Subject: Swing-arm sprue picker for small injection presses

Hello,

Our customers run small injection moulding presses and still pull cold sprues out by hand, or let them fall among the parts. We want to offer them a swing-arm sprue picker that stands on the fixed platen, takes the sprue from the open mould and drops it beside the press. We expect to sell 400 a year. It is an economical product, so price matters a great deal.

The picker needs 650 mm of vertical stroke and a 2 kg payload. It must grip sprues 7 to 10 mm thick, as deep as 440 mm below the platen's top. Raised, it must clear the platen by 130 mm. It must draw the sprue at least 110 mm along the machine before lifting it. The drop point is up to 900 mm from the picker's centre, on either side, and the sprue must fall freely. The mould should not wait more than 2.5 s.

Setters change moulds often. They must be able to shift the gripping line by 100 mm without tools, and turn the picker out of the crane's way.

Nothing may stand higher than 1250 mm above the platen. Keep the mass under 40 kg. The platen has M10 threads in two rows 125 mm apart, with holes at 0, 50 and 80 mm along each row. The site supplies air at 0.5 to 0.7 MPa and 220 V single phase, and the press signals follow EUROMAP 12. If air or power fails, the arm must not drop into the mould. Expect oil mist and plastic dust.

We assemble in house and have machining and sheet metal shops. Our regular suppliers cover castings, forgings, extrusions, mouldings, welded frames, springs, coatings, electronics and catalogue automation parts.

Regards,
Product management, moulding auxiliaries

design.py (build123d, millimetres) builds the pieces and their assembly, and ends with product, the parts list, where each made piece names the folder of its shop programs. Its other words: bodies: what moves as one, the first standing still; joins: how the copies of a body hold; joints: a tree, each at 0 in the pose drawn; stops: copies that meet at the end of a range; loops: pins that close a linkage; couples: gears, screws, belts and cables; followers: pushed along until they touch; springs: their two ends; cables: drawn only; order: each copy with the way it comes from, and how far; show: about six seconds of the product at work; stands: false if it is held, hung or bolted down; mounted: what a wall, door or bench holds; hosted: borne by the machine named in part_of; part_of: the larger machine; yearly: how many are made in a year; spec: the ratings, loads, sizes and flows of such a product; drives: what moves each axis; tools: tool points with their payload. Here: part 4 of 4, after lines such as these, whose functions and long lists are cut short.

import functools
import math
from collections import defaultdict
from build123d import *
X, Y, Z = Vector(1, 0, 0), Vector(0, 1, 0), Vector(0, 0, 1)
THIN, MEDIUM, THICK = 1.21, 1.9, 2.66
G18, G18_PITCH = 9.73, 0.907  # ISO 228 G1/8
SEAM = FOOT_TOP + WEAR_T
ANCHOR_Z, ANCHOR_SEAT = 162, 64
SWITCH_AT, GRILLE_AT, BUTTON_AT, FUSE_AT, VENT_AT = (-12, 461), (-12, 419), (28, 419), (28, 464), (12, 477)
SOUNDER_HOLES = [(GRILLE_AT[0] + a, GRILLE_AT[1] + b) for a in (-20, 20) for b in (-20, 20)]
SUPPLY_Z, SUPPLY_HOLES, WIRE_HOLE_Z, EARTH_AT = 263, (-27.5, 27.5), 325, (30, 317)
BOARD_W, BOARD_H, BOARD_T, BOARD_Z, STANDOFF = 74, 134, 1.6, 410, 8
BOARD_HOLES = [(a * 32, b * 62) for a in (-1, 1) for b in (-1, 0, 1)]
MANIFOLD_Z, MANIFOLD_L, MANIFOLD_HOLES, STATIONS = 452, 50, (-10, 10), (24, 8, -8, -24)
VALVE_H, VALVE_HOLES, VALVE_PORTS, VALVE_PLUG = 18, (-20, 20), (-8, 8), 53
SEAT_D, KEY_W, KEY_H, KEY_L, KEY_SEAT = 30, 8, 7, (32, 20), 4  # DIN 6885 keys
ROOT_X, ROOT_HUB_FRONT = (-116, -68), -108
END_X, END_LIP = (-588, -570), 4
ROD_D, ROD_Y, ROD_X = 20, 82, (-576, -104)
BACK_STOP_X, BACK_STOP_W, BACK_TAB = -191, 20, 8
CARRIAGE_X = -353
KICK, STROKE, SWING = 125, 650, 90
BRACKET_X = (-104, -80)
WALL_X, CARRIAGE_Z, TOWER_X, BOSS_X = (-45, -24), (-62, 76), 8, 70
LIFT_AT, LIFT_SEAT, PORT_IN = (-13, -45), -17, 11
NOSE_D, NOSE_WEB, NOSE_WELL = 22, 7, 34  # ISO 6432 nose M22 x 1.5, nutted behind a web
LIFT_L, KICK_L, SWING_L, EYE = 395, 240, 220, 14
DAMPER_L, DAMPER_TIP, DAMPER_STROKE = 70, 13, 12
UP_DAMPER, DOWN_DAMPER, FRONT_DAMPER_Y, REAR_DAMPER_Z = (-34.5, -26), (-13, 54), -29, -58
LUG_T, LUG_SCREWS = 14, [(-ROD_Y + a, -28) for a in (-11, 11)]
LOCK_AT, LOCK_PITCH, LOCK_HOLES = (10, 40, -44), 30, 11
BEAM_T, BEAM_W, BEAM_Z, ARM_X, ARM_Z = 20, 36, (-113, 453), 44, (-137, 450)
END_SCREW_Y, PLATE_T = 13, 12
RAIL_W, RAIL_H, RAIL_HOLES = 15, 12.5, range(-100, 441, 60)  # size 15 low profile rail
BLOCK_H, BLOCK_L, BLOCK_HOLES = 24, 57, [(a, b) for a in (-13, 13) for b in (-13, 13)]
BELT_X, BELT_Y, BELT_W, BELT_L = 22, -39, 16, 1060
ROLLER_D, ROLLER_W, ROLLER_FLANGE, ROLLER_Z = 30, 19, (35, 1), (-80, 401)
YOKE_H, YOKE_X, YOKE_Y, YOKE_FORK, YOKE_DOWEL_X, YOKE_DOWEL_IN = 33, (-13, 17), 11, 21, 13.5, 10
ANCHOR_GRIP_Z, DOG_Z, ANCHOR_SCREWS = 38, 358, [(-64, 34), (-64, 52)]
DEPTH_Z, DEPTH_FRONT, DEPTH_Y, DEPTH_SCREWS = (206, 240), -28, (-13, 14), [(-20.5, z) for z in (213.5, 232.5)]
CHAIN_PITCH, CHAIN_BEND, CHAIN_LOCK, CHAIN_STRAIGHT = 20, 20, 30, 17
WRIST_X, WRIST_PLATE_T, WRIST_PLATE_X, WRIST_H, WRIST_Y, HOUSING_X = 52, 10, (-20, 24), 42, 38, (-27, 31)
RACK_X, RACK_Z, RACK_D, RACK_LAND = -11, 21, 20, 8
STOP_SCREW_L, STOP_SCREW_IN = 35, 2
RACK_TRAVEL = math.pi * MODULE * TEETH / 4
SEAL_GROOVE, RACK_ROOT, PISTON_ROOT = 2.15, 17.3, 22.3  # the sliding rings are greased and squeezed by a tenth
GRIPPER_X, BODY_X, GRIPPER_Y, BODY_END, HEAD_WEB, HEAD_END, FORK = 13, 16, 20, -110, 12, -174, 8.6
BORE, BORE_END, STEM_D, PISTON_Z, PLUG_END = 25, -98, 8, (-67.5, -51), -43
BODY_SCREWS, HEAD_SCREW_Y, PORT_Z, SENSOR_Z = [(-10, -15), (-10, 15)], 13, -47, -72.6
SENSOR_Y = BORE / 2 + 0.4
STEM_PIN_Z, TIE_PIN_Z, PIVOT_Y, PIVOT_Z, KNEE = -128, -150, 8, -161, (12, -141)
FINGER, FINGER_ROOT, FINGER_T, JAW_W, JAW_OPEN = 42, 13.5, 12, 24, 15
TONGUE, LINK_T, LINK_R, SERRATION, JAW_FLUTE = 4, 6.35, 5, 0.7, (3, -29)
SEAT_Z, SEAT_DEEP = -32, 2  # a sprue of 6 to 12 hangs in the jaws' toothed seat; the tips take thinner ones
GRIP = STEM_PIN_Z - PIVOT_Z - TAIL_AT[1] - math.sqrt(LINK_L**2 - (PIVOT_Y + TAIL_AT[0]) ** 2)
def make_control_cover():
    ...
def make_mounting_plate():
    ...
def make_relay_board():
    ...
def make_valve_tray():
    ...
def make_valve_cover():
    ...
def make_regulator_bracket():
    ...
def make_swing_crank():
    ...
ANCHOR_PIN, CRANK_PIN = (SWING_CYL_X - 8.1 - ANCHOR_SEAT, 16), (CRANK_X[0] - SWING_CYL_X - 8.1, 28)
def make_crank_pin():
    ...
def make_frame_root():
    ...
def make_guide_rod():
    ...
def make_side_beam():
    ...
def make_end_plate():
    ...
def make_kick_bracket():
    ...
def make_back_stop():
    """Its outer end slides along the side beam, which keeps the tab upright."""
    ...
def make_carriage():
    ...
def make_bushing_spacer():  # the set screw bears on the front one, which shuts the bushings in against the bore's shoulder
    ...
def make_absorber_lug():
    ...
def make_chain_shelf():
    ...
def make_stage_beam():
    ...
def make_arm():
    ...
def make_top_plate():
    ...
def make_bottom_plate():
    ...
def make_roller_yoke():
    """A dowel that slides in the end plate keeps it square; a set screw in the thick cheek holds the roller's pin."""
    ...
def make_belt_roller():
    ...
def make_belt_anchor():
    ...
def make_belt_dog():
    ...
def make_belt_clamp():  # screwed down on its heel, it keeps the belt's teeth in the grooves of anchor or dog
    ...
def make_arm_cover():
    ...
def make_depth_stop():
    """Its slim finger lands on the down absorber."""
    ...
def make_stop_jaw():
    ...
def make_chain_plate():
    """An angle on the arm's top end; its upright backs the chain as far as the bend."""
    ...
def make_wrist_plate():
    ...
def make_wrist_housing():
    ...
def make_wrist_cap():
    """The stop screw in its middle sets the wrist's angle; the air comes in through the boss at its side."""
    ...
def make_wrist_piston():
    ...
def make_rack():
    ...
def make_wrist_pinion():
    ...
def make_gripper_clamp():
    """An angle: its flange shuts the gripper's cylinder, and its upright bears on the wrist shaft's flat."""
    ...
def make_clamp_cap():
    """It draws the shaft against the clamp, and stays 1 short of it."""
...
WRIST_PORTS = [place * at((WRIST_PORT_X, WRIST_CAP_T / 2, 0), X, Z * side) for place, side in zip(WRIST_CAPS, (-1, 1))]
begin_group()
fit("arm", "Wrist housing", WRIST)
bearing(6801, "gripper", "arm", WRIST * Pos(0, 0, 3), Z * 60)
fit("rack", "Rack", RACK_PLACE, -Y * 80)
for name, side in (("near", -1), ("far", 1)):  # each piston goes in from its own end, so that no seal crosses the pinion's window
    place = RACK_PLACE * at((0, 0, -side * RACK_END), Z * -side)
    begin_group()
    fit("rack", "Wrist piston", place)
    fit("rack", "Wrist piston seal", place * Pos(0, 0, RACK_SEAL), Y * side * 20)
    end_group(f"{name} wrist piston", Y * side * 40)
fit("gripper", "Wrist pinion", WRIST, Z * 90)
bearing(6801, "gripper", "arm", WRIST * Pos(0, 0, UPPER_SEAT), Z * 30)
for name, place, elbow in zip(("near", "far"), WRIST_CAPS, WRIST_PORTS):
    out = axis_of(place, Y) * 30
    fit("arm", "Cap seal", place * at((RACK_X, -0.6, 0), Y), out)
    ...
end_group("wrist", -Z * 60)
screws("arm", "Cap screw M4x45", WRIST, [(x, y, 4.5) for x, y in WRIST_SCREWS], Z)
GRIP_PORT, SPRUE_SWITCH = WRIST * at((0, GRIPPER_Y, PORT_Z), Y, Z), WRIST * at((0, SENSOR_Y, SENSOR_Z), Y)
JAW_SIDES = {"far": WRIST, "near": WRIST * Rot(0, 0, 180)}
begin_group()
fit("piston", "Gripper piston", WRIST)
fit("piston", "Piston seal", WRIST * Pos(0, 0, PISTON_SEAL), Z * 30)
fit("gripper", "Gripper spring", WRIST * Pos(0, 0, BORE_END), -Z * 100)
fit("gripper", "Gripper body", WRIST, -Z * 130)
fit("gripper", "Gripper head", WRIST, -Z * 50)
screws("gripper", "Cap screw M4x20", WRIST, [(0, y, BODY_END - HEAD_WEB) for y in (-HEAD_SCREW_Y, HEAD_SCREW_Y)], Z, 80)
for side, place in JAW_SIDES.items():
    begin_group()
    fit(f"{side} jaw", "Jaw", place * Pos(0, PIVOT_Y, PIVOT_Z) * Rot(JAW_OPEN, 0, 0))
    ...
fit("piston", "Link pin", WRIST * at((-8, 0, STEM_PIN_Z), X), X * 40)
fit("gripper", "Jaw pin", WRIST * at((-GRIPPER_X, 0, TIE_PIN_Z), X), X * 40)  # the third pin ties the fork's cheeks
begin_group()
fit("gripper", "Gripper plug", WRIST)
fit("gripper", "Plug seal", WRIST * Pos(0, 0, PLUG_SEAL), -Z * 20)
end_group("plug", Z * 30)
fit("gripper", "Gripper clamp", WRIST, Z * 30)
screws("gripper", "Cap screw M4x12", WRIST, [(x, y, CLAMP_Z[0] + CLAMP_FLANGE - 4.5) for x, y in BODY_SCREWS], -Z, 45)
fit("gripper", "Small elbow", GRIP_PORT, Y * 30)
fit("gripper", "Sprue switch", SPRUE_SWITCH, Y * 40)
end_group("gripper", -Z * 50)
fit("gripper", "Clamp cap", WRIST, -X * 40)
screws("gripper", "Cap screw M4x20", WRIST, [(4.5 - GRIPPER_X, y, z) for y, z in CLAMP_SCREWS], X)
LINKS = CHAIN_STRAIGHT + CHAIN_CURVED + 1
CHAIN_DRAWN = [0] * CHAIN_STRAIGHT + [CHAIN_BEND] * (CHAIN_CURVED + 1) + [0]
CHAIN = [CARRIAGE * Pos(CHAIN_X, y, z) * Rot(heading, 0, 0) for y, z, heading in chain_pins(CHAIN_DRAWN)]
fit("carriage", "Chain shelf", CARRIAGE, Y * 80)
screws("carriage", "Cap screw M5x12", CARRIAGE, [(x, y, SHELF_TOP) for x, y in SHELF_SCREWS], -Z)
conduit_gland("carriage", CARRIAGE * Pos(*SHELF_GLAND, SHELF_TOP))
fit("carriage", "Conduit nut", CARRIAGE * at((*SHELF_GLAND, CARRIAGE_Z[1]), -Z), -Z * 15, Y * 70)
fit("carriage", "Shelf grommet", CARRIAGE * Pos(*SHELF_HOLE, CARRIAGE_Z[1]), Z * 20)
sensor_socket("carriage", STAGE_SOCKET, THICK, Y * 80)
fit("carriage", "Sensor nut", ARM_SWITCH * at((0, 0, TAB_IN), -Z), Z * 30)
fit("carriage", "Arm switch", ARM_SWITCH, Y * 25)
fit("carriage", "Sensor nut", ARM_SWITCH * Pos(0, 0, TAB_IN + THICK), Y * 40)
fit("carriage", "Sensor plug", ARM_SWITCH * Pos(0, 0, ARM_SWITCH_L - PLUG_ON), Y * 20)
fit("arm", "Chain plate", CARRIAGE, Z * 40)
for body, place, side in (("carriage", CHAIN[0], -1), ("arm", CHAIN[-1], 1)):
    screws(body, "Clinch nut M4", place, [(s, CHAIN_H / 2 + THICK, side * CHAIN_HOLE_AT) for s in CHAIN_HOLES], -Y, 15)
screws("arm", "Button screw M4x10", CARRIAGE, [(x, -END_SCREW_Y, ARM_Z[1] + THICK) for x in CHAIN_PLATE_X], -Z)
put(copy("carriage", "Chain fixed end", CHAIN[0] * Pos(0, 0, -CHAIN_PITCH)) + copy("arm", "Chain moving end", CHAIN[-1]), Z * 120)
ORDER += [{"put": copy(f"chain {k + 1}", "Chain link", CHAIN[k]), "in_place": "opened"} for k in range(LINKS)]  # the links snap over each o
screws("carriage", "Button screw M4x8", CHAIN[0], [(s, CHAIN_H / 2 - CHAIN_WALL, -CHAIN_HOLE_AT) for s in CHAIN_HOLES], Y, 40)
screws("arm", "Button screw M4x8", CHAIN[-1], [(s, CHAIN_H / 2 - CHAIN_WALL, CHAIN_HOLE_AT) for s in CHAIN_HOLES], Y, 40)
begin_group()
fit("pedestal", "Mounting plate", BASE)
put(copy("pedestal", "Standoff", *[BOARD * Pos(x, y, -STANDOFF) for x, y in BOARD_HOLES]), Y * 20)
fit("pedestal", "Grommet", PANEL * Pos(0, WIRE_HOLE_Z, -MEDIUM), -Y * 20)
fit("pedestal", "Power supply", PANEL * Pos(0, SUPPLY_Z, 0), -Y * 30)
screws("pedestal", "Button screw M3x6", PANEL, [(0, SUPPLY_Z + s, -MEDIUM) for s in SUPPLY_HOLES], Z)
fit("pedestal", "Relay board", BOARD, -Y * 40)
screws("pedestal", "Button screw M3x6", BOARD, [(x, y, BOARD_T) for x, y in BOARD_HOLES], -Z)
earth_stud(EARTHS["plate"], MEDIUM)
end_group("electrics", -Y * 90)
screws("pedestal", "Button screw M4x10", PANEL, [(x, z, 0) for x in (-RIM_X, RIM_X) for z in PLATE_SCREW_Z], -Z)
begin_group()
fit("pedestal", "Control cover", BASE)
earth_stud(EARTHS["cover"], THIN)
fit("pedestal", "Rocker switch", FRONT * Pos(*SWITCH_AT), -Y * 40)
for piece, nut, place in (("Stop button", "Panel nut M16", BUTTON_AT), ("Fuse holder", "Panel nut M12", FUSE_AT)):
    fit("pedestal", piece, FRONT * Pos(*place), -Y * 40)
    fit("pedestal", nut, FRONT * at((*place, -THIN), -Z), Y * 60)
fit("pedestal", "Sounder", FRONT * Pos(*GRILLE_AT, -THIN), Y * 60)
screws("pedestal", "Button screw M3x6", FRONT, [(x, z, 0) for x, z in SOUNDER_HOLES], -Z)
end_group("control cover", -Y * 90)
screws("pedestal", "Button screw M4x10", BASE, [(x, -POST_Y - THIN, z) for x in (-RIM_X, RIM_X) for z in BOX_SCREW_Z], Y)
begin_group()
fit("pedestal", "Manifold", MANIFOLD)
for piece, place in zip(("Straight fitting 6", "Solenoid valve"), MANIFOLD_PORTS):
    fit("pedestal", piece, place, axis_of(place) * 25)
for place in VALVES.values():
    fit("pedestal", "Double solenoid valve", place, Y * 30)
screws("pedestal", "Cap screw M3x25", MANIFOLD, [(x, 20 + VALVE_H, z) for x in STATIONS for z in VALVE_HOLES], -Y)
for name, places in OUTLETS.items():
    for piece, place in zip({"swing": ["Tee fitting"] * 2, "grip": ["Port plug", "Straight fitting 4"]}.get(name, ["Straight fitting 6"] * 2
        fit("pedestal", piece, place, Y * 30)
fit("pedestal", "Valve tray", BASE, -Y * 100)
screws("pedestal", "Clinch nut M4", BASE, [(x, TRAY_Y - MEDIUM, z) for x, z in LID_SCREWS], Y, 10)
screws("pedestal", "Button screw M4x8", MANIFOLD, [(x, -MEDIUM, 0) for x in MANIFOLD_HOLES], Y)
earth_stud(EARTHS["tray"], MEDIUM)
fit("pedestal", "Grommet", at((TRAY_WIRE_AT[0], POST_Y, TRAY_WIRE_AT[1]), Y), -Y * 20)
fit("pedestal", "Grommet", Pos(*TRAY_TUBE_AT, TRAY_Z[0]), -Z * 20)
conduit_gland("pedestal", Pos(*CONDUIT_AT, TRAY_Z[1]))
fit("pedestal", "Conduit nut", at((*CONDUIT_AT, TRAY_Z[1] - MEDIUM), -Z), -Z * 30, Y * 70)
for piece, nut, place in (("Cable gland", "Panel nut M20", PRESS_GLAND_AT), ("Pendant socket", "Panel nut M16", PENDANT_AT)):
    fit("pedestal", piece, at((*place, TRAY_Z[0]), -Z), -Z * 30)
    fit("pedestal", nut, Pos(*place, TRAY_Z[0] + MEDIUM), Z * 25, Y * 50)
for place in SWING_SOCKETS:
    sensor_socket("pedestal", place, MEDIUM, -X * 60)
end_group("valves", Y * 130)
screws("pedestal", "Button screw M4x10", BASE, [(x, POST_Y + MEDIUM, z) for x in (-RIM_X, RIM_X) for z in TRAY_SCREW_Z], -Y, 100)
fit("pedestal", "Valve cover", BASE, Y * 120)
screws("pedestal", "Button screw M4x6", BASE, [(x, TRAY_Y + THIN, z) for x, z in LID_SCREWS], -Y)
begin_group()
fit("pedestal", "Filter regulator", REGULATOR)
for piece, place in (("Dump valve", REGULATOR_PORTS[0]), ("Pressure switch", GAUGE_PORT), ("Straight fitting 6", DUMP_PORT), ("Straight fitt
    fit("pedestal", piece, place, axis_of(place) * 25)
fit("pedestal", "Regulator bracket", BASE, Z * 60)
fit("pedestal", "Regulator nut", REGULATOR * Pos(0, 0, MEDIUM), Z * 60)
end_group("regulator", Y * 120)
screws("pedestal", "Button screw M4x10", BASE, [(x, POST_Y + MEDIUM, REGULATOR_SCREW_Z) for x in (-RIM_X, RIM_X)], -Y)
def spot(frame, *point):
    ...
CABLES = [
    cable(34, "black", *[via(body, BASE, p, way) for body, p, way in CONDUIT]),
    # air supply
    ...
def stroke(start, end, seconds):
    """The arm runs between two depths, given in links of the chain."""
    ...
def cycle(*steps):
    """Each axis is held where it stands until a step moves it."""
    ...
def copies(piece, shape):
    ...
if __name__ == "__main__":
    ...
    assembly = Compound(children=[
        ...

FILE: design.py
        *copies("Reed switch", make_reed_switch()),  # Reed switch
        *copies("Switch band 40", make_switch_band(BARREL[40][0])),  # Switch band 40
        *copies("Crank pin", make_crank_pin()),  # Crank pin
        *copies("E clip", make_e_clip()),  # E clip
        *copies("Swing crank", make_swing_crank()),  # Swing crank
        *copies("Washer M10", make_ring(10.5, 20, 2)),  # Washer M10
        *copies("Locknut M10", make_locknut(10, 8.4, 3)),  # Locknut M10
        *copies("Cap screw M8x45", make_cap_screw(8, 45)),  # Cap screw M8x45
        *copies("Frame root", make_frame_root()),  # Frame root
        *copies("Guide rod", make_guide_rod()),  # Guide rod
        *copies("Cap screw M8x40", make_cap_screw(8, 40)),  # Cap screw M8x40
        *copies("Washer M12", make_ring(13, 35, 5)),  # Washer M12
        *copies("Cap screw M12x25", make_cap_screw(12, 25)),  # Cap screw M12x25
        *copies("Back stop", make_back_stop()),  # Back stop
        *copies("Clamp lever", make_clamp_lever()),  # Clamp lever
        *copies("Carriage", make_carriage()),  # Carriage
        *copies("Ball bushing", make_ball_bushing()),  # Ball bushing
        *copies("Bushing spacer", make_bushing_spacer()),  # Bushing spacer
        *copies("Set screw M5x6", make_set_screw(5, 6)),  # Set screw M5x6
        *copies("Absorber lug", make_absorber_lug()),  # Absorber lug
        *copies("Absorber body", make_absorber_body()),  # Absorber body
        *copies("Absorber plunger", make_absorber_plunger()),  # Absorber plunger
        *copies("Absorber nut", make_nut(14, 19, 6)),  # Absorber nut
        *copies("Lock cylinder", make_lock_cylinder()),  # Lock cylinder
        *copies("Lock pin", make_lock_pin()),  # Lock pin
        *copies("Vertical cylinder", cylinder_barrel(25, LIFT_L)),  # Vertical cylinder
        *copies("Vertical cylinder rod", cylinder_rod(25, LIFT_L, STROKE / 2, LIFT_OUT)),  # Vertical cylinder rod
        *copies("Port extension", make_port_extension()),  # Port extension
        *copies("Nose nut", make_nose_nut()),  # Nose nut
        *copies("Switch band 25", make_switch_band(BARREL[25][0])),  # Switch band 25
        *copies("Cable tie", make_cable_tie(BARREL[25][0])),  # Cable tie
        *copies("Rod nut M10", make_nut(10, 16, 5)),  # Rod nut M10
        *copies("Floating joint", make_floating_joint()),  # Floating joint
        *copies("Rail block", make_rail_block()),  # Rail block
        *copies("Cap screw M4x20", make_cap_screw(4, 20)),  # Cap screw M4x20
        *copies("Stage beam", make_stage_beam()),  # Stage beam
        *copies("Profile rail", make_profile_rail()),  # Profile rail
        *copies("Cap screw M3x12", make_cap_screw(3, 12)),  # Cap screw M3x12
        *copies("Depth stop", make_depth_stop()),  # Depth stop
        *copies("Stop jaw", make_stop_jaw()),  # Stop jaw
        *copies("Hexagon bolt M6x20", make_hexagon_bolt(6, 20)),  # Hexagon bolt M6x20
        *copies("Timing belt", make_timing_belt()),  # Timing belt
        *copies("Belt roller", make_belt_roller()),  # Belt roller
        *copies("Bearing 625 inner ring", make_bearing_ring(5, 8.5, 5)),  # Bearing 625 inner ring
        *copies("Bearing 625 outer ring", make_bearing_ring(16, 8.56, 5)),  # Bearing 625 outer ring
        *copies("Shim", make_ring(5.1, 8, 0.5)),  # Shim
        *copies("Roller yoke", make_roller_yoke()),  # Roller yoke
        *copies("Roller pin", make_dowel(4.98, YOKE_X[1] - YOKE_X[0])),  # Roller pin
        *copies("Yoke dowel 4x20", make_dowel(4, 20)),  # Yoke dowel 4x20
        *copies("Yoke dowel 4x40", make_dowel(4, 40)),  # Yoke dowel 4x40
        *copies("Set screw M4x8", make_set_screw(4, 8)),  # Set screw M4x8
        *copies("Belt anchor", make_belt_anchor()),  # Belt anchor
        *copies("Cap screw M4x12", make_cap_screw(4, 12)),  # Cap screw M4x12
        *copies("Belt clamp", make_belt_clamp()),  # Belt clamp
        *copies("Countersunk screw M4x10", make_countersunk_screw(4, 10)),  # Countersunk screw M4x10
        *copies("Arm", make_arm()),  # Arm
        *copies("Belt dog", make_belt_dog()),  # Belt dog
        *copies("Hexagon bolt M8x10", make_hexagon_bolt(8, 10)),  # Hexagon bolt M8x10
        *copies("Bottom plate", make_bottom_plate()),  # Bottom plate
        *copies("Cap screw M5x25", make_cap_screw(5, 25)),  # Cap screw M5x25
        *copies("Cap screw M6x25", make_cap_screw(6, 25)),  # Cap screw M6x25
        *copies("Top plate", make_top_plate()),  # Top plate
        *copies("Nut M6", make_nut(6, 10, 5.2)),  # Nut M6
        *copies("Tension screw M6x40", make_cap_screw(6, 40)),  # Tension screw M6x40
        *copies("Joint nut M10", make_nut(10, 16, 8.4)),  # Joint nut M10
        *copies("Arm cover", make_arm_cover()),  # Arm cover
        *copies("Button screw M5x10", make_button_screw(5, 10)),  # Button screw M5x10
        *copies("Kick bracket", make_kick_bracket()),  # Kick bracket
        *copies("Kick cylinder", cylinder_barrel(25, KICK_L)),  # Kick cylinder
        *copies("Kick cylinder rod", cylinder_rod(25, KICK_L, 150, KICK_OUT)),  # Kick cylinder rod
        *copies("Tube clip", make_tube_clip()),  # Tube clip
        *copies("End plate", make_end_plate()),  # End plate
        *copies("Cap screw M8x20", make_cap_screw(8, 20)),  # Cap screw M8x20
        *copies("Side beam", make_side_beam()),  # Side beam
        *copies("Cap screw M5x12", make_cap_screw(5, 12)),  # Cap screw M5x12
        *copies("Wrist plate", make_wrist_plate()),  # Wrist plate
        *copies("Cap screw M5x16", make_cap_screw(5, 16)),  # Cap screw M5x16
        *copies("Sensor socket", make_sensor_socket()),  # Sensor socket
        *copies("Sensor nut", make_nut(8, 13, 4)),  # Sensor nut
        *copies("Sensor plug", make_sensor_plug()),  # Sensor plug
        *copies("Wrist housing", make_wrist_housing()),  # Wrist housing
        *copies("Bearing 6801 inner ring", make_bearing_ring(12, 14.9, 5)),  # Bearing 6801 inner ring
        *copies("Bearing 6801 outer ring", make_bearing_ring(21, 14.96, 5)),  # Bearing 6801 outer ring
        *copies("Rack", make_rack()),  # Rack
        *copies("Wrist piston", make_wrist_piston()),  # Wrist piston
        *copies("Wrist piston seal", make_o_ring(RACK_ROOT)),  # Wrist piston seal
        *copies("Wrist pinion", make_wrist_pinion()),  # Wrist pinion
        *copies("Cap seal", make_o_ring(21)),  # Cap seal
        *copies("Wrist cap", make_wrist_cap()),  # Wrist cap
        *copies("Cap screw M3x16", make_cap_screw(3, 16)),  # Cap screw M3x16
        *copies("Stop screw", make_cap_screw(5, STOP_SCREW_L)),  # Stop screw
        *copies("Seal nut", make_seal_nut()),  # Seal nut
        *copies("Small elbow", make_small_elbow()),  # Small elbow
        *copies("Cap screw M4x45", make_cap_screw(4, 45)),  # Cap screw M4x45
        *copies("Gripper piston", make_gripper_piston()),  # Gripper piston
        *copies("Piston seal", make_o_ring(PISTON_ROOT)),  # Piston seal
        *copies("Gripper spring", make_gripper_spring()),  # Gripper spring
        *copies("Gripper body", make_gripper_body()),  # Gripper body
        *copies("Gripper head", make_gripper_head()),  # Gripper head
        *copies("Jaw", make_jaw()),  # Jaw
        *copies("Link pin", make_dowel(4, 16)),  # Link pin
        *copies("Toggle link", make_toggle_link()),  # Toggle link
        *copies("Jaw pin", make_dowel(4, 2 * GRIPPER_X)),  # Jaw pin
        *copies("Gripper plug", make_gripper_plug()),  # Gripper plug
        *copies("Plug seal", make_o_ring(PLUG_ROOT)),  # Plug seal
        *copies("Gripper clamp", make_gripper_clamp()),  # Gripper clamp
        *copies("Clamp cap", make_clamp_cap()),  # Clamp cap
        *copies("Sprue switch", make_sprue_switch()),  # Sprue switch
        *copies("Chain shelf", make_chain_shelf()),  # Chain shelf
        *copies("Conduit gland", make_gland(32, 42, 26, GLAND_H)),  # Conduit gland
        *copies("Conduit collar", make_conduit_collar()),  # Conduit collar
        *copies("Conduit nut", make_nut(32, 38, 6)),  # Conduit nut
        *copies("Chain plate", make_chain_plate()),  # Chain plate
        *copies("Shelf grommet", make_grommet(28, THICK)),  # Shelf grommet
        *copies("Arm switch", make_arm_switch()),  # Arm switch
        *copies("Clinch nut M4", make_clinch_nut()),  # Clinch nut M4
        *copies("Button screw M4x8", make_button_screw(4, 8)),  # Button screw M4x8
        *copies("Button screw M4x10", make_button_screw(4, 10)),  # Button screw M4x10
        *copies("Chain fixed end", make_chain_fixed_end()),  # Chain fixed end
        *copies("Chain moving end", make_chain_moving_end()),  # Chain moving end
        *copies("Chain link", make_chain_link()),  # Chain link
        *copies("Button screw M4x6", make_button_screw(4, 6)),  # Button screw M4x6
        *copies("Mounting plate", make_mounting_plate()),  # Mounting plate
        *copies("Standoff", make_ring(3, 4.2, STANDOFF)),  # Standoff
        *copies("Grommet", make_grommet(28, MEDIUM)),  # Grommet
        *copies("Power supply", make_power_supply()),  # Power supply
        *copies("Button screw M3x6", make_button_screw(3, 6)),  # Button screw M3x6
        *copies("Relay board", make_relay_board()),  # Relay board
        *copies("Locknut M4", make_locknut(4, 3.2, 1.8)),  # Locknut M4
        *copies("Control cover", make_control_cover()),  # Control cover
        *copies("Rocker switch", make_rocker_switch()),  # Rocker switch
        *copies("Stop button", make_stop_button()),  # Stop button
        *copies("Panel nut M16", make_nut(16, 19, 4)),  # Panel nut M16
        *copies("Fuse holder", make_fuse_holder()),  # Fuse holder
        *copies("Panel nut M12", make_nut(12, 15, 4)),  # Panel nut M12
        *copies("Sounder", make_sounder()),  # Sounder
        *copies("Manifold", make_manifold()),  # Manifold
        *copies("Straight fitting 6", make_straight_fitting(6)),  # Straight fitting 6
        *copies("Straight fitting 4", make_straight_fitting(4)),  # Straight fitting 4
        *copies("Double solenoid valve", make_double_solenoid_valve()),  # Double solenoid valve
        *copies("Solenoid valve", make_solenoid_valve()),  # Solenoid valve
        *copies("Tee fitting", make_tee_fitting()),  # Tee fitting
        *copies("Port plug", make_port_plug()),  # Port plug
        *copies("Cap screw M3x25", make_cap_screw(3, 25)),  # Cap screw M3x25
        *copies("Valve tray", make_valve_tray()),  # Valve tray
        *copies("Cable gland", make_gland(20, 24, 13, 24)),  # Cable gland
        *copies("Panel nut M20", make_nut(20, 24, 4)),  # Panel nut M20
        *copies("Pendant socket", make_pendant_socket()),  # Pendant socket
        *copies("Valve cover", make_valve_cover()),  # Valve cover
        *copies("Filter regulator", make_filter_regulator()),  # Filter regulator
        *copies("Dump valve", make_dump_valve()),  # Dump valve
        *copies("Pressure switch", make_pressure_switch()),  # Pressure switch
        *copies("Regulator bracket", make_regulator_bracket()),  # Regulator bracket
        *copies("Regulator nut", make_nut(30, 36, 6)),  # Regulator nut
    ])


def made(name, material, finish, *threads):
    return {name: {"folder": name.lower().replace(" ", "_"), "material": material, "finish": finish, **({"threads": list(threads)} if threads else {})}}


def bought(name, finish, material, grams, *threads, **more):
    return {"bought": name, "finish": finish, "material": material, "grams": grams, **({"threads": list(threads)} if threads else {}), **more}


def thread(male, d, pitch, start, end):
    start, end = ((0, 0, p) if isinstance(p, (int, float)) else p for p in (start, end))
    return {"male": male, "d": d, "pitch": pitch, "from": start, "to": end}


def ports(bore, length):
    return [thread(False, G18, G18_PITCH, (port_face(bore), 0, z), (port_face(bore) - 8, 0, z)) for z in (PORT_IN, length - PORT_IN)]


def joint(name, kind, on, moves, where, axis, limits=None, **more):
    return {"name": name, "type": kind, "on": on, "moves": moves, "at": tuple(where), "axis": tuple(axis), **({"range": limits} if limits else {}), **more}


def stop(name, value, *between):
    return {"joint": name, "at": value, "between": list(between)}

WHITE, SATIN, GREY, BLACK = "#f3f3f1 paint", "aluminium", "dark grey anodised aluminium", "black plastic"
CAST, PLATE, EXTRUDED, SHEET, STEEL, TURNED = "aluminium A356", "aluminium 6061-T6", "aluminium 6063-T6", "steel DC01", "steel C45", "free-cutting steel 11SMnPb30"
STANDARDS = {"Cap screw": "ISO4762", "Button screw": "ISO7380", "Earth screw": "ISO7380", "Countersunk screw": "ISO10642", "Set screw": "ISO4026", "Hexagon bolt": "ISO4017"}
SWING_UNIT, KICK_UNIT, LIFT_UNIT = (f"air cylinder {size}, double acting, magnetic piston, 1 MPa" for size in ("40 x 150 cushioned", "25 x 150", "25 x 325"))
LOCK_UNIT, DAMPER_UNIT = "air cylinder 16 x 8, spring extended, with pull ring", "hydraulic shock absorber M14 x 1.5, stroke 12, spring return, with built-in positive stop"
PLUNGER_UNIT, CHAIN_UNIT = "spring index plunger M12 x 1.5 with pull ring", "drag chain 15 x 24, pitch 20, least radius 38, closed outside, with locking end links"
GUIDE_UNIT, MAIN_UNIT = "linear guide size 15, rail 565 long with two ball blocks", "sealed ball bearing 6207-2RS, 35 x 72 x 17"
GLAND_UNIT = "conduit gland M32 with locking collar, for 34 mm corrugated conduit"
DEPTH_UP, BACK_OUT, REACH_OUT = BEAM_Z[1] - DEPTH_Z[1], ROOT_X[0] - BACK_STOP_X, END_X[1] - CARRIAGE_X - BRACKET_X[0]
PORT_THREAD = thread(True, G18, G18_PITCH, 0, -6)
DEPTH_DOWN = DEPTH_UP - STROKE / 2
ABSORBERS = ("rear", "carriage", DAMPER_STROKE), ("up", "carriage", 0), ("down", "carriage", DAMPER_STROKE), ("front", "kick bracket", 0)

product = {
    "name": "Swing-arm sprue picker, telescopic, 650 mm",
    "yearly": 400,
    "pieces": {
        **made("Foot", CAST, WHITE), **made("Swivel plate", "mild steel S235", "blackened steel"), **made("Pedestal", CAST, WHITE, thread(False, 10, 1.5, (ANCHOR_SEAT, 0, ANCHOR_Z), (ANCHOR_SEAT - 19, 0, ANCHOR_Z))),
        **made("Control cover", SHEET, WHITE), **made("Mounting plate", "galvanised steel DX51D", "zinc steel"), **made("Relay board", "FR4", "green plastic"),
        **made("Valve tray", SHEET, WHITE), **made("Valve cover", SHEET, WHITE), **made("Regulator bracket", SHEET, WHITE),
        **made("Swing shaft", STEEL, "blackened steel"), **made("Shaft spacer", STEEL, "blackened steel"), **made("Bearing cap", PLATE, WHITE), **made("Swing crank", CAST, WHITE),
        **made("Anchor pin", STEEL, "zinc steel", thread(True, 10, 1.5, -3.15, -ANCHOR_PIN[1])), **made("Crank pin", STEEL, "zinc steel", thread(True, 10, 1.5, -3.15, -CRANK_PIN[1])),
        **made("Frame root", CAST, WHITE), **made("Guide rod", "hardened shaft steel", "steel"), **made("Side beam", EXTRUDED, SATIN), **made("End plate", PLATE, WHITE),
        **made("Kick bracket", PLATE, SATIN, thread(False, 14, 1.5, *[(x, FRONT_DAMPER_Y, 0) for x in BRACKET_X])), **made("Back stop", PLATE, WHITE),
        **made("Carriage", CAST, WHITE, *[thread(False, 14, 1.5, (*place, z), (*place, z + depth)) for place, z, depth in zip((UP_DAMPER, DOWN_DAMPER), CARRIAGE_Z, (36, -46))]),
        **made("Absorber lug", PLATE, SATIN, thread(False, 14, 1.5, *[(x, -ROD_Y, REAR_DAMPER_Z) for x in (0, LUG_T)])),
        **made("Chain shelf", SHEET, WHITE), **made("Chain plate", SHEET, WHITE), **made("Stage beam", EXTRUDED, SATIN), **made("Arm", EXTRUDED, SATIN),
        **made("Top plate", PLATE, SATIN), **made("Bottom plate", PLATE, SATIN), **made("Roller yoke", PLATE, SATIN, thread(False, 6, 1, YOKE_H, 18)), **made("Belt roller", PLATE, SATIN),
        **made("Belt anchor", STEEL, "zinc steel"), **made("Belt dog", PLATE, SATIN), **made("Belt clamp", STEEL, "zinc steel"), **made("Arm cover", SHEET, WHITE),
        **made("Depth stop", STEEL, "zinc steel"), **made("Stop jaw", STEEL, "zinc steel"),
        **made("Wrist plate", PLATE, SATIN), **made("Wrist housing", EXTRUDED, GREY), **made("Wrist cap", PLATE, SATIN),
        **made("Rack", STEEL, "blackened steel"), **made("Wrist piston", "brass C360", "brass"), **made("Wrist pinion", "alloy steel 42CrMo4", "blackened steel"),
        **made("Gripper clamp", PLATE, SATIN), **made("Clamp cap", PLATE, SATIN), **made("Gripper body", PLATE, SATIN), **made("Gripper head", PLATE, SATIN), **made("Gripper plug", PLATE, SATIN),
        **made("Gripper piston", TURNED, "blackened steel"), **made("Gripper spring", "spring steel", "steel"), **made("Toggle link", STEEL, "zinc steel"), **made("Jaw", STEEL, "zinc steel"),
        **made("Bushing spacer", PLATE, SATIN),
        **{name: {"bought": f"{STANDARDS[kind]} {size}", "finish": "zinc steel" if kind in ("Button screw", "Earth screw") else "blackened steel"}
           for name in PLACES for kind, _, size in [name.rpartition(" ")] if kind in STANDARDS},
        "Platen bolt M10x30": {"bought": "ISO4762 M10x30", "finish": "blackened steel", "hosted": True},
        "Tension screw M6x40": bought("socket head screw M6 x 40, threaded to the head", "blackened steel", "steel", 10, thread(True, 6, 1, -2, -40)),
        "Cap screw M3x16": {"bought": "ISO4762 M3x16", "finish": "zinc steel"},
        "Stop screw": bought("socket head screw M5 x 35, threaded to the head", "zinc steel", "steel", 6, thread(True, 5, 0.8, -2, -STOP_SCREW_L)),
        "Seal nut": bought("sealing flange nut M5 with NBR insert", "brass", "brass", 4, thread(False, 5, 0.8, 0, 7)),
        "Lock bolt": {"bought": "ISO4017 M16x45"},
        "Washer M16": bought("heavy hardened washer 17 x 45 x 6, DIN 6340", "blackened steel", "steel", 64),
        "Washer M10": {"bought": "ISO7089 M10"},
        "Washer M12": bought("heavy hardened washer 13 x 35 x 5, DIN 6340", "blackened steel", "steel", 32),
        "Shim": bought("shim washer 5 x 8 x 0.5", "steel", "steel", 0.1),
        "Locknut M10": {"bought": "ISO7040 M10"},
        "Locknut M4": {"bought": "ISO10511 M4"},
        "Clinch nut M4": {"bought": "CLINCH M4"},
        "Earth tag": bought("toothed ring terminal M4", "zinc steel", "brass", 0.3),
        "Nut M6": {"bought": "ISO4032 M6"},
        "Joint nut M10": {"bought": "ISO4032 M10x1.25"},
        "Rod nut M10": {"bought": "ISO4035 M10x1.25"},
        "Rod nut M12": {"bought": "ISO4035 M12x1.25"},
        "Sensor nut": {"bought": "ISO4035 M8x1"},
        "Nose nut": bought("slotted round nut M22 x 1.5, 30 x 6", "zinc steel", "steel", 14, thread(False, NOSE_D, 1.5, 0, 6)),
        "Absorber nut": bought("locknut M14 x 1.5, 19 across flats", "blackened steel", "steel", 8, thread(False, 14, 1.5, 0, 6)),
        "Shaft locknut": bought("bearing locknut KM7, self-locking", "blackened steel", "steel", 60, thread(False, 35, 1.5, 1.5, 8)),
        "Conduit nut": bought("gland locknut M32 x 1.5", "white plastic", "PA6", 5, thread(False, 32, 1.5, 0, 6)),
        "Regulator nut": bought("panel nut M30 x 1.5", BLACK, "PA6", 4, thread(False, 30, 1.5, 0, 6)),
        "Panel nut M20": bought("gland locknut M20 x 1.5", "zinc steel", "brass", 6, thread(False, 20, 1.5, 0, 4)),
        "Panel nut M16": bought("panel nut M16 x 1.5", "zinc steel", "brass", 4, thread(False, 16, 1.5, 0, 4)),
        "Panel nut M12": bought("panel nut M12 x 1", BLACK, "PA6", 1, thread(False, 12, 1, 0, 4)),
        "E clip": {"bought": "DIN6799 9"},
        **{piece: bought(f"parallel key DIN 6885 A 8 x 7 x {length}", "steel", "steel", 0.4 * length) for piece, length in zip(("Root key", "Crank key"), KEY_L)},
        "Swivel stop pin": {"bought": "ISO2338 10x30"},
        "Roller pin": bought("parallel pin ISO 2338 5 h8 x 30", "steel", "steel", 4.6),
        "Yoke dowel 4x20": {"bought": "ISO2338 4x20"},
        "Yoke dowel 4x40": {"bought": "ISO2338 4x40"},
        "Jaw pin": {"bought": "ISO2338 4x26"},
        "Link pin": {"bought": "ISO2338 4x16"},
        "Standoff": {"bought": "STANDOFF M3x8"},
        "Wrist piston seal": {"bought": "ORING 17x1.5", "material": "rubber NBR"},
        "Cap seal": {"bought": "ORING 21x1.5", "material": "rubber NBR"},
        "Plug seal": {"bought": "ORING 23.5x1.5", "material": "rubber NBR"},
        "Piston seal": {"bought": "ORING 22x1.5", "material": "rubber NBR"},
        "Bearing 6207 inner ring": bought(MAIN_UNIT, "steel", "steel", 100),
        "Bearing 6207 outer ring": bought(MAIN_UNIT, "steel", "steel", 190),
        **{f"Bearing {size} {side} ring": {"bought": f"BEARING {size}"} for size in (625, 6801) for side in ("inner", "outer")},
        "Ball bushing": bought("linear ball bushing LM20UU", "steel", "steel", 90),
        "Profile rail": bought(GUIDE_UNIT, "steel", "steel", 700),
        "Rail block": bought(GUIDE_UNIT, "steel", "steel", 150, *[thread(False, 4, 0.7, (x, BLOCK_H, z), (x, BLOCK_H - 6.5, z)) for x, z in BLOCK_HOLES]),
        "Timing belt": bought("timing belt 16 T5 1060, welded endless, steel cords, fabric-faced teeth", "#1f7a5c plastic", "TPU", 40),
        "Chain link": bought(CHAIN_UNIT, BLACK, "PA6-GF30", 10),
        "Chain fixed end": bought(CHAIN_UNIT, BLACK, "PA6-GF30", 12),
        "Chain moving end": bought(CHAIN_UNIT, BLACK, "PA6-GF30", 12),
        "Clamp lever": bought("adjustable clamp lever with screw M6 x 35", "black paint", "zinc", 60, thread(True, 6, 1, 0, -35)),
        "Plunger body": bought(PLUNGER_UNIT, "zinc steel", "steel", 16, thread(True, 12, 1.5, 0, -20)),
        "Plunger pin": bought(PLUNGER_UNIT, "chrome", "steel", 18),
        "Absorber body": bought(DAMPER_UNIT, "blackened steel", "steel", 62, thread(True, 14, 1.5, 0, 5 - DAMPER_L)),
        "Absorber plunger": bought(DAMPER_UNIT, "#e0602a plastic", "steel", 8),
        "Swing cylinder": bought(SWING_UNIT, SATIN, "aluminium", 520, *ports(40, SWING_L)),
        "Swing cylinder rod": bought(SWING_UNIT, "chrome", "steel", 370, thread(True, 12, 1.25, -SWING_OUT, -SWING_OUT - 22)),
        "Kick cylinder": bought(KICK_UNIT, SATIN, "aluminium", 200, *ports(25, KICK_L), thread(True, 22, 1.5, 0, -15)),
        "Kick cylinder rod": bought(KICK_UNIT, "chrome", "steel", 190, thread(True, 10, 1.25, -KICK_OUT, -KICK_OUT - 22)),
        "Vertical cylinder": bought(LIFT_UNIT, SATIN, "aluminium", 270, *ports(25, LIFT_L), thread(True, 22, 1.5, 0, -15)),
        "Vertical cylinder rod": bought(LIFT_UNIT, "chrome", "steel", 280, thread(True, 10, 1.25, -LIFT_OUT, -LIFT_OUT - 22)),
        "Lock cylinder": bought(LOCK_UNIT, SATIN, "aluminium", 30, thread(True, 12, 1.25, 0, -14)),
        "Lock pin": bought(LOCK_UNIT, "chrome", "steel", 28),
        "Rod end": bought("rod end bearing 12, female M12 x 1.25", "zinc steel", "steel", 105, thread(False, 12, 1.25, ROD_END_L, ROD_END_L - 22)),
        "Floating joint": bought("floating joint M10 x 1.25", "zinc steel", "steel", 80, thread(True, 10, 1.25, 0, -20), thread(False, 10, 1.25, JOINT_L, JOINT_L - JOINT_SOCKET)),
        "Flow valve": bought("meter-out flow control elbow G1/8 for 6 mm tube", "dark grey plastic", "brass", 20, PORT_THREAD),
        **{f"Straight fitting {tube}": bought(f"push-in fitting G1/8 for {tube} mm tube, inside hexagon", "chrome", "brass", 9, PORT_THREAD) for tube in (6, 4)},
        "Tee fitting": bought("push-in swivel tee G1/8 for a 6 and a 4 mm tube", "chrome", "brass", 14, PORT_THREAD),
        "Port plug": bought("blanking screw G1/8 with seal", "chrome", "brass", 5, PORT_THREAD),
        "Port extension": bought("extension nipple G1/8 x 16", "chrome", "brass", 14, PORT_THREAD, thread(False, G18, G18_PITCH, EXTENSION_L, EXTENSION_L - 8)),
        "Small elbow": bought("flow control elbow M5 for 4 mm tube", "chrome", "brass", 8, thread(True, 5, 0.8, 0, -4)),
        "Manifold": bought("valve manifold, four stations, with silenced exhaust", SATIN, "aluminium", 160,
                           *[thread(False, G18, G18_PITCH, (0, 9, s * MANIFOLD_L / 2), (0, 9, s * (MANIFOLD_L / 2 - 8))) for s in (-1, 1)],
                           *[thread(False, 4, 0.7, (x, 0, 0), (x, 8, 0)) for x in MANIFOLD_HOLES], *[thread(False, 3, 0.5, (x, 20, z), (x, 11, z)) for x in STATIONS for z in VALVE_HOLES]),
        "Double solenoid valve": bought("5/3 solenoid valve, closed centre, two coils 24 V 1 W with manual overrides, 15 wide, ports G1/8", "light grey plastic", "aluminium", 95,
                                        *[thread(False, G18, G18_PITCH, (0, VALVE_H, z), (0, VALVE_H - 8, z)) for z in VALVE_PORTS]),
        "Solenoid valve": bought("3/2 solenoid valve 24 V 1 W, normally closed, swivel stem G1/8, outlet for 4 mm tube, throttled exhaust", "light grey plastic", "aluminium", 35, PORT_THREAD),
        "Dump valve": bought("3/2 soft-start and dump solenoid valve 24 V 1 W, normally closed, swivel stem G1/8", "dark grey plastic", "aluminium", 130, PORT_THREAD,
                             thread(False, G18, G18_PITCH, DUMP_OUTLET, (0, DUMP_OUTLET[1] - 8, DUMP_OUTLET[2]))),
        "Pressure switch": bought("pressure switch G1/8, 24 V 2 A, opens below 0.45 MPa", "brass", "brass", 35, PORT_THREAD),
        "Filter regulator": bought("air filter regulator G1/8 with gauge, 0.05 to 0.85 MPa", "dark grey plastic", "aluminium", 260, thread(True, 30, 1.5, 0, 11),
                                   *[thread(False, G18, G18_PITCH, (20 * x, 20 * y, -18), (12 * x, 12 * y, -18)) for x, y in ((-1, 0), (1, 0), (0, -1))]),
        "Tube clip": bought("screw-down clip for two 6 mm tubes", BLACK, "PA6", 1),
        "Cable tie": bought("cable tie 4.5 x 160", BLACK, "PA6", 1),
        "Reed switch": bought("cylinder reed switch 24 V 0.1 A", "dark grey plastic", "PA6", 4),
        **{f"Switch band {bore}": bought(f"switch mounting band for a {bore} cylinder", "stainless steel", "stainless steel", 2, flexible=True) for bore in BARREL},
        "Sprue switch": bought("inductive proximity sensor M5 x 0.5, 24 V three-wire PNP, with locknut", "stainless steel", "stainless steel", 5, thread(True, 5, 0.5, 0, GRIPPER_Y - SENSOR_Y)),
        "Arm switch": bought("inductive proximity sensor M8 x 1, range 2, 24 V 0.2 A three-wire PNP, for an M8 plug", "stainless steel", "stainless steel", 12, thread(True, 8, 1, 0.5, ARM_SWITCH_L)),
        "Sensor socket": bought("keyed panel socket M8, three poles", "chrome", "brass", 6, thread(True, 8, 1, 0, -10), thread(True, 8, 1, 3, 4 + PLUG_ON)),
        "Sensor plug": bought("keyed cable plug M8, three poles", BLACK, "PA6", 4, thread(False, 8, 1, 0, PLUG_ON)),
        "Conduit gland": bought(GLAND_UNIT, "white plastic", "PA6", 25, thread(True, 32, 1.5, 0, -9)),
        "Conduit collar": bought(GLAND_UNIT, BLACK, "PA6", 15),
        "Cable gland": bought("cable gland M20 x 1.5 for 13 mm cable", BLACK, "PA6", 10, thread(True, 20, 1.5, 0, -9)),
        "Pendant socket": bought("keyed panel socket M16, six poles", "chrome", "zinc", 10, thread(True, 16, 1.5, 0, -9)),
        "Grommet": bought("rubber grommet 24 x 28, groove 2", "black rubber", "rubber", 2),
        "Shelf grommet": bought("rubber grommet 24 x 28, groove 2.5", "black rubber", "rubber", 2),
        "Web grommet": bought("rubber grommet 32 x 36, groove 9", "black rubber", "rubber", 4),
        "Power supply": bought("enclosed power supply 220 V to 24 V 1.1 A 25 W", SATIN, "aluminium", 200, *[thread(False, 3, 0.5, (0, y, 0), (0, y, 5.5)) for y in SUPPLY_HOLES]),
        "Rocker switch": bought("two-pole rocker switch 250 V 6 A, snap-in 22 x 28", BLACK, "PA6", 12),
        "Stop button": bought("latching stop button 16 mm, two NC contacts, 24 V 3 A", "#b01e28 plastic", "PA6", 12, thread(True, 16, 1.5, 0, -12)),
        "Fuse holder": bought("panel fuse holder with fuse 5 x 20, 250 V 1 A slow", BLACK, "PA6", 6, thread(True, 12, 1, 0, -10)),
        "Sounder": bought("alarm buzzer 24 V 20 mA, square flange", BLACK, "ABS", 22,
                          *[thread(False, 3, 0.5, (x - GRILLE_AT[0], z - GRILLE_AT[1], 0), (x - GRILLE_AT[0], z - GRILLE_AT[1], -6)) for x, z in SOUNDER_HOLES]),
    },
    "bodies": dict(BODIES),
    "joins": [
        ["Swivel stop pin-1", "Pedestal-1", "press"], ["Swing crank-1", "Swing shaft-1", "clamp"], ["Clamp cap-1", "Wrist pinion-1", "clamp"],
        ["Rocker switch-1", "Control cover-1", "snap"], ["Link pin-3", "Gripper piston-1", "press"], ["Jaw pin-3", "Gripper head-1", "press"],
        *[join for k in (1, 2) for join in (
            [f"Bearing 6207 inner ring-{k}", "Swing shaft-1", "press"], [f"Bearing 6801 inner ring-{k}", "Wrist pinion-1", "press"], [f"Yoke dowel 4x{20 * k}-1", f"Roller yoke-{k}", "press"],
            [f"Wrist piston-{k}", "Rack-1", "press"], [f"Jaw pin-{k}", "Gripper head-1", "press"], [f"Link pin-{k}", f"Jaw-{k}", "press"])],
        *[[f"Bearing 625 outer ring-{k + 1}", f"Belt roller-{k // 2 + 1}", "press"] for k in range(4)],
        # self-clinching: the sheet flows into an undercut as they are pressed in
        *[[f"Clinch nut M4-{k + 1}", f"{sheet}-1", "press"] for k, sheet in enumerate(["Chain shelf"] * 2 + ["Chain plate"] * 2 + ["Valve tray"] * 4)],
        *[[f"Standoff-{k + 1}", "Mounting plate-1", "press"] for k in range(len(BOARD_HOLES))],
        # a screw draws each band tight round barrel and switch
        *[[band, held, "tie"] for k, (band, barrel) in enumerate((("Switch band 40-1", "Swing cylinder-1"), ("Switch band 40-2", "Swing cylinder-1"), ("Switch band 25-1", "Vertical cylinder-1")))
          for held in (barrel, f"Reed switch-{k + 1}")],
        *[[f"Cable tie-{k + 1}", "Vertical cylinder-1" if k < 3 else "Kick cylinder-1", "tie"] for k in range(6)],
    ],
    "joints": [
        joint("swivel", "hinge", "foot", "pedestal", spot(BASE, 0, 0, SEAM), Z, [0, 90], after={"index pin": 6}, holds_by=["Washer M16-1", "Foot-1"]),
        joint("swing", "hinge", "pedestal", "frame", spot(FRAME, 0, 0, 0), -X, [0, SWING]),
        joint("reach", "slide", "frame", "kick bracket", spot(CARRIAGE, BRACKET_X[0], 0, 0), X, [REACH_OUT, KICK], after={"back stop": BACK_OUT}, holds_by=["Kick bracket-1", "Guide rod-1"]),
        joint("kick", "slide", "kick bracket", "carriage", spot(CARRIAGE, 0, 0, 0), X, [0, KICK], after={"back stop": BACK_OUT}),
        # The 650 stroke is telescopic: the cylinder runs the stage half of it, and the belt runs the arm the other half along the stage
        joint("stage", "slide", "carriage", "stage", spot(CARRIAGE, -RAIL_H, 0, 0), -Z, [0, STROKE / 2], after={"depth stop": DEPTH_UP}),
        joint("vertical", "slide", "stage", "arm", spot(CARRIAGE, BEAM_T + RAIL_H, 0, DOG_Z), -Z, [0, STROKE / 2]),
        joint("wrist", "hinge", "arm", "gripper", spot(WRIST, 0, 0, RACK_Z), Z, [0, 90]),
        joint("grip", "slide", "gripper", "piston", spot(WRIST, 0, 0, BORE_END), -Z, [0, round(GRIP, 2)]),
        joint("back stop", "slide", "frame", "back stop", spot(FRAME, BACK_STOP_X, -ROD_Y, 0), X, [BACK_OUT - KICK, BACK_OUT], holds_by=["Back stop-1", "Guide rod-1"]),
        joint("depth stop", "slide", "stage", "depth stop", spot(CARRIAGE, -RAIL_H, 0, DEPTH_Z[0]), Z, [DEPTH_DOWN, DEPTH_UP], holds_by=["Stop jaw-1", "Profile rail-1"]),
        joint("index pin", "slide", "pedestal", "index pin", spot(INDEX, 0, 0, 0), Z, [0, 6]),
        joint("drop lock", "slide", "carriage", "lock pin", spot(CARRIAGE, *LOCK_AT), -Y, [0, LOCK_STROKE]),
        joint("swing barrel", "hinge", "pedestal", "swing barrel", spot(BASE, *ANCHOR_AT), X, [-1, 10]),
        joint("swing rod", "slide", "swing barrel", "swing rod", spot(SWING_CYL, 0, 0, 0), SWING_WAY, [0, 150]),
        joint("rack", "slide", "arm", "rack", spot(WRIST, RACK_X, 0, RACK_Z), -Y, [0, RACK_TRAVEL]),
        *[joint(name, "hinge", "stage", name, spot(CARRIAGE, BELT_X, BELT_Y, z), X) for name, z in zip(("lower roller", "upper roller"), ROLLER_Z)],
        *[joint(f"{side} jaw", "hinge", "gripper", f"{side} jaw", spot(place, 0, PIVOT_Y, PIVOT_Z), axis_of(place, -X), [0, JAW_OPEN]) for side, place in JAW_SIDES.items()],
        *[joint(f"{side} link", "hinge", "piston", f"{side} link", spot(place, TONGUE, 0, STEM_PIN_Z), axis_of(place, X), [0, 36]) for side, place in JAW_SIDES.items()],
        *[joint(f"{name} absorber", "slide", body, f"{name} absorber", place.position, -axis_of(place), [out - DAMPER_STROKE, out])
          for (name, body, out), place in zip(ABSORBERS, PLACES["Absorber body"])],

        *[joint(f"chain {k}", "hinge", f"chain {k + 1}" if k < LINKS else "arm", f"chain {k}", spot(CHAIN[k], 0, 0, 0), -X, [-CHAIN_DRAWN[k], CHAIN_LOCK - CHAIN_DRAWN[k]], limp=True) for k in range(LINKS, 0, -1)],
    ],
    "stops": [
        stop("swivel", 0, "Swivel stop pin-1", "Swivel plate-1"), stop("swivel", 90, "Swivel stop pin-1", "Swivel plate-1"),
        stop("reach", REACH_OUT, "Kick bracket-1", "End plate-1"), stop("reach", KICK, "Absorber plunger-1", "Back stop-1"),
        stop("kick", 0, "Carriage-1", "Absorber plunger-4"), stop("kick", KICK, "Absorber plunger-1", "Back stop-1"),
        stop("stage", 0, "Bottom plate-1", "Absorber plunger-2"), stop("stage", STROKE / 2, "Depth stop-1", "Absorber plunger-3"),
        stop("back stop", BACK_OUT, "Back stop-1", "Frame root-1"), stop("back stop", BACK_OUT - KICK, "Back stop-1", "Absorber plunger-1"),
        stop("depth stop", DEPTH_UP, "Depth stop-1", "Top plate-1"), stop("depth stop", DEPTH_DOWN, "Depth stop-1", "Absorber plunger-3"),
        stop("wrist", 0, "Wrist piston-2", "Stop screw-2"), stop("wrist", 90, "Wrist piston-1", "Stop screw-1"),
        stop("grip", 0, "Gripper piston-1", "Gripper plug-1"), stop("grip", round(GRIP, 2), "Jaw-1", "Jaw-2"),
        *[stop("index pin", end, "Plunger pin-1", "Plunger body-1") for end in (0, 6)],
        *[stop("drop lock", end, "Lock pin-1", "Lock cylinder-1") for end in (0, LOCK_STROKE)],
        *[stop(f"{name} absorber", out, f"Absorber plunger-{k + 1}", f"Absorber body-{k + 1}") for k, (name, _, out) in enumerate(ABSORBERS)],
    ],
    "loops": [
        {"between": ["swing rod", "frame"], "at": spot(BASE, *CRANK_PIN_AT), "axis": tuple(X)},
        {"between": ["chain 1", "carriage"], "at": spot(CHAIN[0], 0, 0, 0), "axis": tuple(X)},
        *[{"between": [f"{side} link", f"{side} jaw"], "at": spot(place, TONGUE, *KNEE), "axis": tuple(X)} for side, place in JAW_SIDES.items()],
    ],
    "couples": [
        # The belt's teeth mesh with the anchor, which the stage runs past, and with the dog on the arm.
        {"follows": "vertical", "drive": "stage", "ratio": 1, "between": ["Belt dog-1", "Belt anchor-1"], "belt": "Timing belt-1"},
        {"follows": "rack", "drive": "wrist", "ratio": RACK_TRAVEL / 90, "between": ["Rack-1", "Wrist pinion-1"]},
    ],
    "followers": [{"joint": f"{name} absorber", "between": [f"Absorber plunger-{k + 1}", striker], "toward": -1}
                  for k, (name, striker) in enumerate((("rear", "Back stop-1"), ("up", "Bottom plate-1"), ("down", "Depth stop-1"), ("front", "Carriage-1")))],
    "springs": [{"copy": "Gripper spring-1", "from": ["gripper", spot(WRIST, 0, 0, BORE_END)], "to": ["piston", spot(WRIST, 0, 0, PISTON_Z[0])]}],
    # Rated at 0.5 MPa, peak at 0.7, before friction. Kick and stage: rod side; the belt halves the stage's force at the arm. Grip and drop lock: less their springs.
    "drives": [
        {"joint": "swing", "by": ["Swing cylinder-1", "Swing cylinder rod-1"], "rated": 51, "peak": 72, "speed": 110},
        {"joint": "kick", "by": ["Kick cylinder-1", "Kick cylinder rod-1"], "rated": 205, "peak": 288, "speed": 400},
        {"joint": "stage", "by": ["Vertical cylinder-1", "Vertical cylinder rod-1"], "rated": 205, "peak": 288, "speed": 650},
        {"joint": "wrist", "by": ["Wrist housing-1", "Wrist piston-1"], "rated": 1.4, "peak": 1.9, "speed": 180},
        {"joint": "grip", "by": ["Gripper body-1", "Gripper piston-1"], "rated": 201, "peak": 300, "speed": 50},
        {"joint": "drop lock", "by": ["Lock cylinder-1", "Lock pin-1"], "rated": 55, "peak": 85, "speed": 80},
    ],
    "tools": [{"on": "Gripper head-1", "at": spot(WRIST, 0, 0, PIVOT_Z + SEAT_Z), "payload_kg": 2}],
    # Rails: 220 V AC from the press cable, by a 1 A fuse and the rocker switch to the power supply.
    # Earth: a stud on the mounting plate, with leads to the power supply, the control cover, the pedestal and the valve tray.
    # 24 V 1.1 A from the power supply to J1 of the relay board; 5 V 30 mA from U1 for the controller U2.
    # Run 24 V, 0.4 A, for all coils: through the stop button (J2), the press's emergency stop and gate (J8), the pressure switch (J9) and the run relay K1, in series.
    # K1 holds itself, and only the pendant's start key (J5) pulls it in; U2 reads the chain behind each contact. The button's second contact stops the press (J8).
    # On a stop, a power cut or low air, the four valves close and hold axes and jaws where they are, the dump valve (J9) empties the manifold,
    # the drop lock's pin comes out 0.3 s later, and the interlocks open. A valve's manual overrides then let the air out of its cylinder.
    # Nine valve coils, 42 mA each: Q6 to Q14 by J3 and the valve loom. Four interlock relays with forcibly guided contacts: Q2 to Q5. Sounder, on the unswitched 24 V: Q1 by J7.
    # The mould may close (J8) by fuse F2 and two relays in series, both read back: K3 from U2, and K2 straight from the arm switch or the swung-out switch.
    # Sprue and arm switches, three cores each; stage up, swung out and swung in, two each: J6, by an M8 plug near each switch. Other press signals: J4.
    "cables": CABLES,
    "order": ORDER,
    "show": cycle(
        {"move": {"depth stop": DEPTH_UP, "back stop": BACK_OUT}, "seconds": 0.5},
        {"move": {"kick": KICK}, "seconds": 0.4},
        *stroke(0, 16, 0.7),
        {"move": {"kick": 0}, "seconds": 0.4},
        {"move": {"grip": 8}, "seconds": 0.2},  # on a 6 mm sprue
        {"move": {"kick": KICK}, "seconds": 0.4},
        *stroke(16, 0, 0.7),
        {"move": {"swing": SWING, "wrist": 90}, "seconds": 1.1},
        *stroke(0, 9, 0.5),
        {"move": {"grip": 0}, "seconds": 0.2},
        *stroke(9, 0, 0.5),
        {"move": {"swing": 0, "wrist": 0, "kick": 0}, "seconds": 1.1},
    ),
    "stands": False,
    "mounted": ["Foot-1", "Platen bolt M10x30-1", "Platen bolt M10x30-2"],
    "part_of": "injection moulding machine",
    "spec": {
        "grams": 35000,
        "volts": 220,
        "watts": 25,
        # the cylinders' force at 0.7 MPa; on the two stops, with the moving mass and payload braked over the absorber's stroke
        "loads": [
            {"on": "Depth stop-1", "newtons": 1100, "way": tuple(Z), "at": spot(CARRIAGE, *DOWN_DAMPER, DEPTH_Z[1] - PLATE_T)},
            {"on": "Back stop-1", "newtons": 520, "way": tuple(X), "at": spot(FRAME, BACK_STOP_X - BACK_TAB, -ROD_Y, REAR_DAMPER_Z)},
            {"on": "Crank pin-1", "newtons": 880, "way": tuple(SWING_WAY), "at": spot(BASE, *CRANK_PIN_AT)},
        ],
        "flows": [
            {"of": "air", "bar": 7, "in": spot(WRIST_PORTS[0], 10, 0, SMALL_ELBOW_AT[2]), "out": spot(WRIST, RACK_X, 8 - WRIST_Y, RACK_Z), "bore": 1.5},
            {"of": "air", "bar": 7, "in": spot(GRIP_PORT, 10, 0, SMALL_ELBOW_AT[2]), "out": spot(WRIST, 0, -6, PORT_Z), "bore": 1.5},
        ],
    },
}
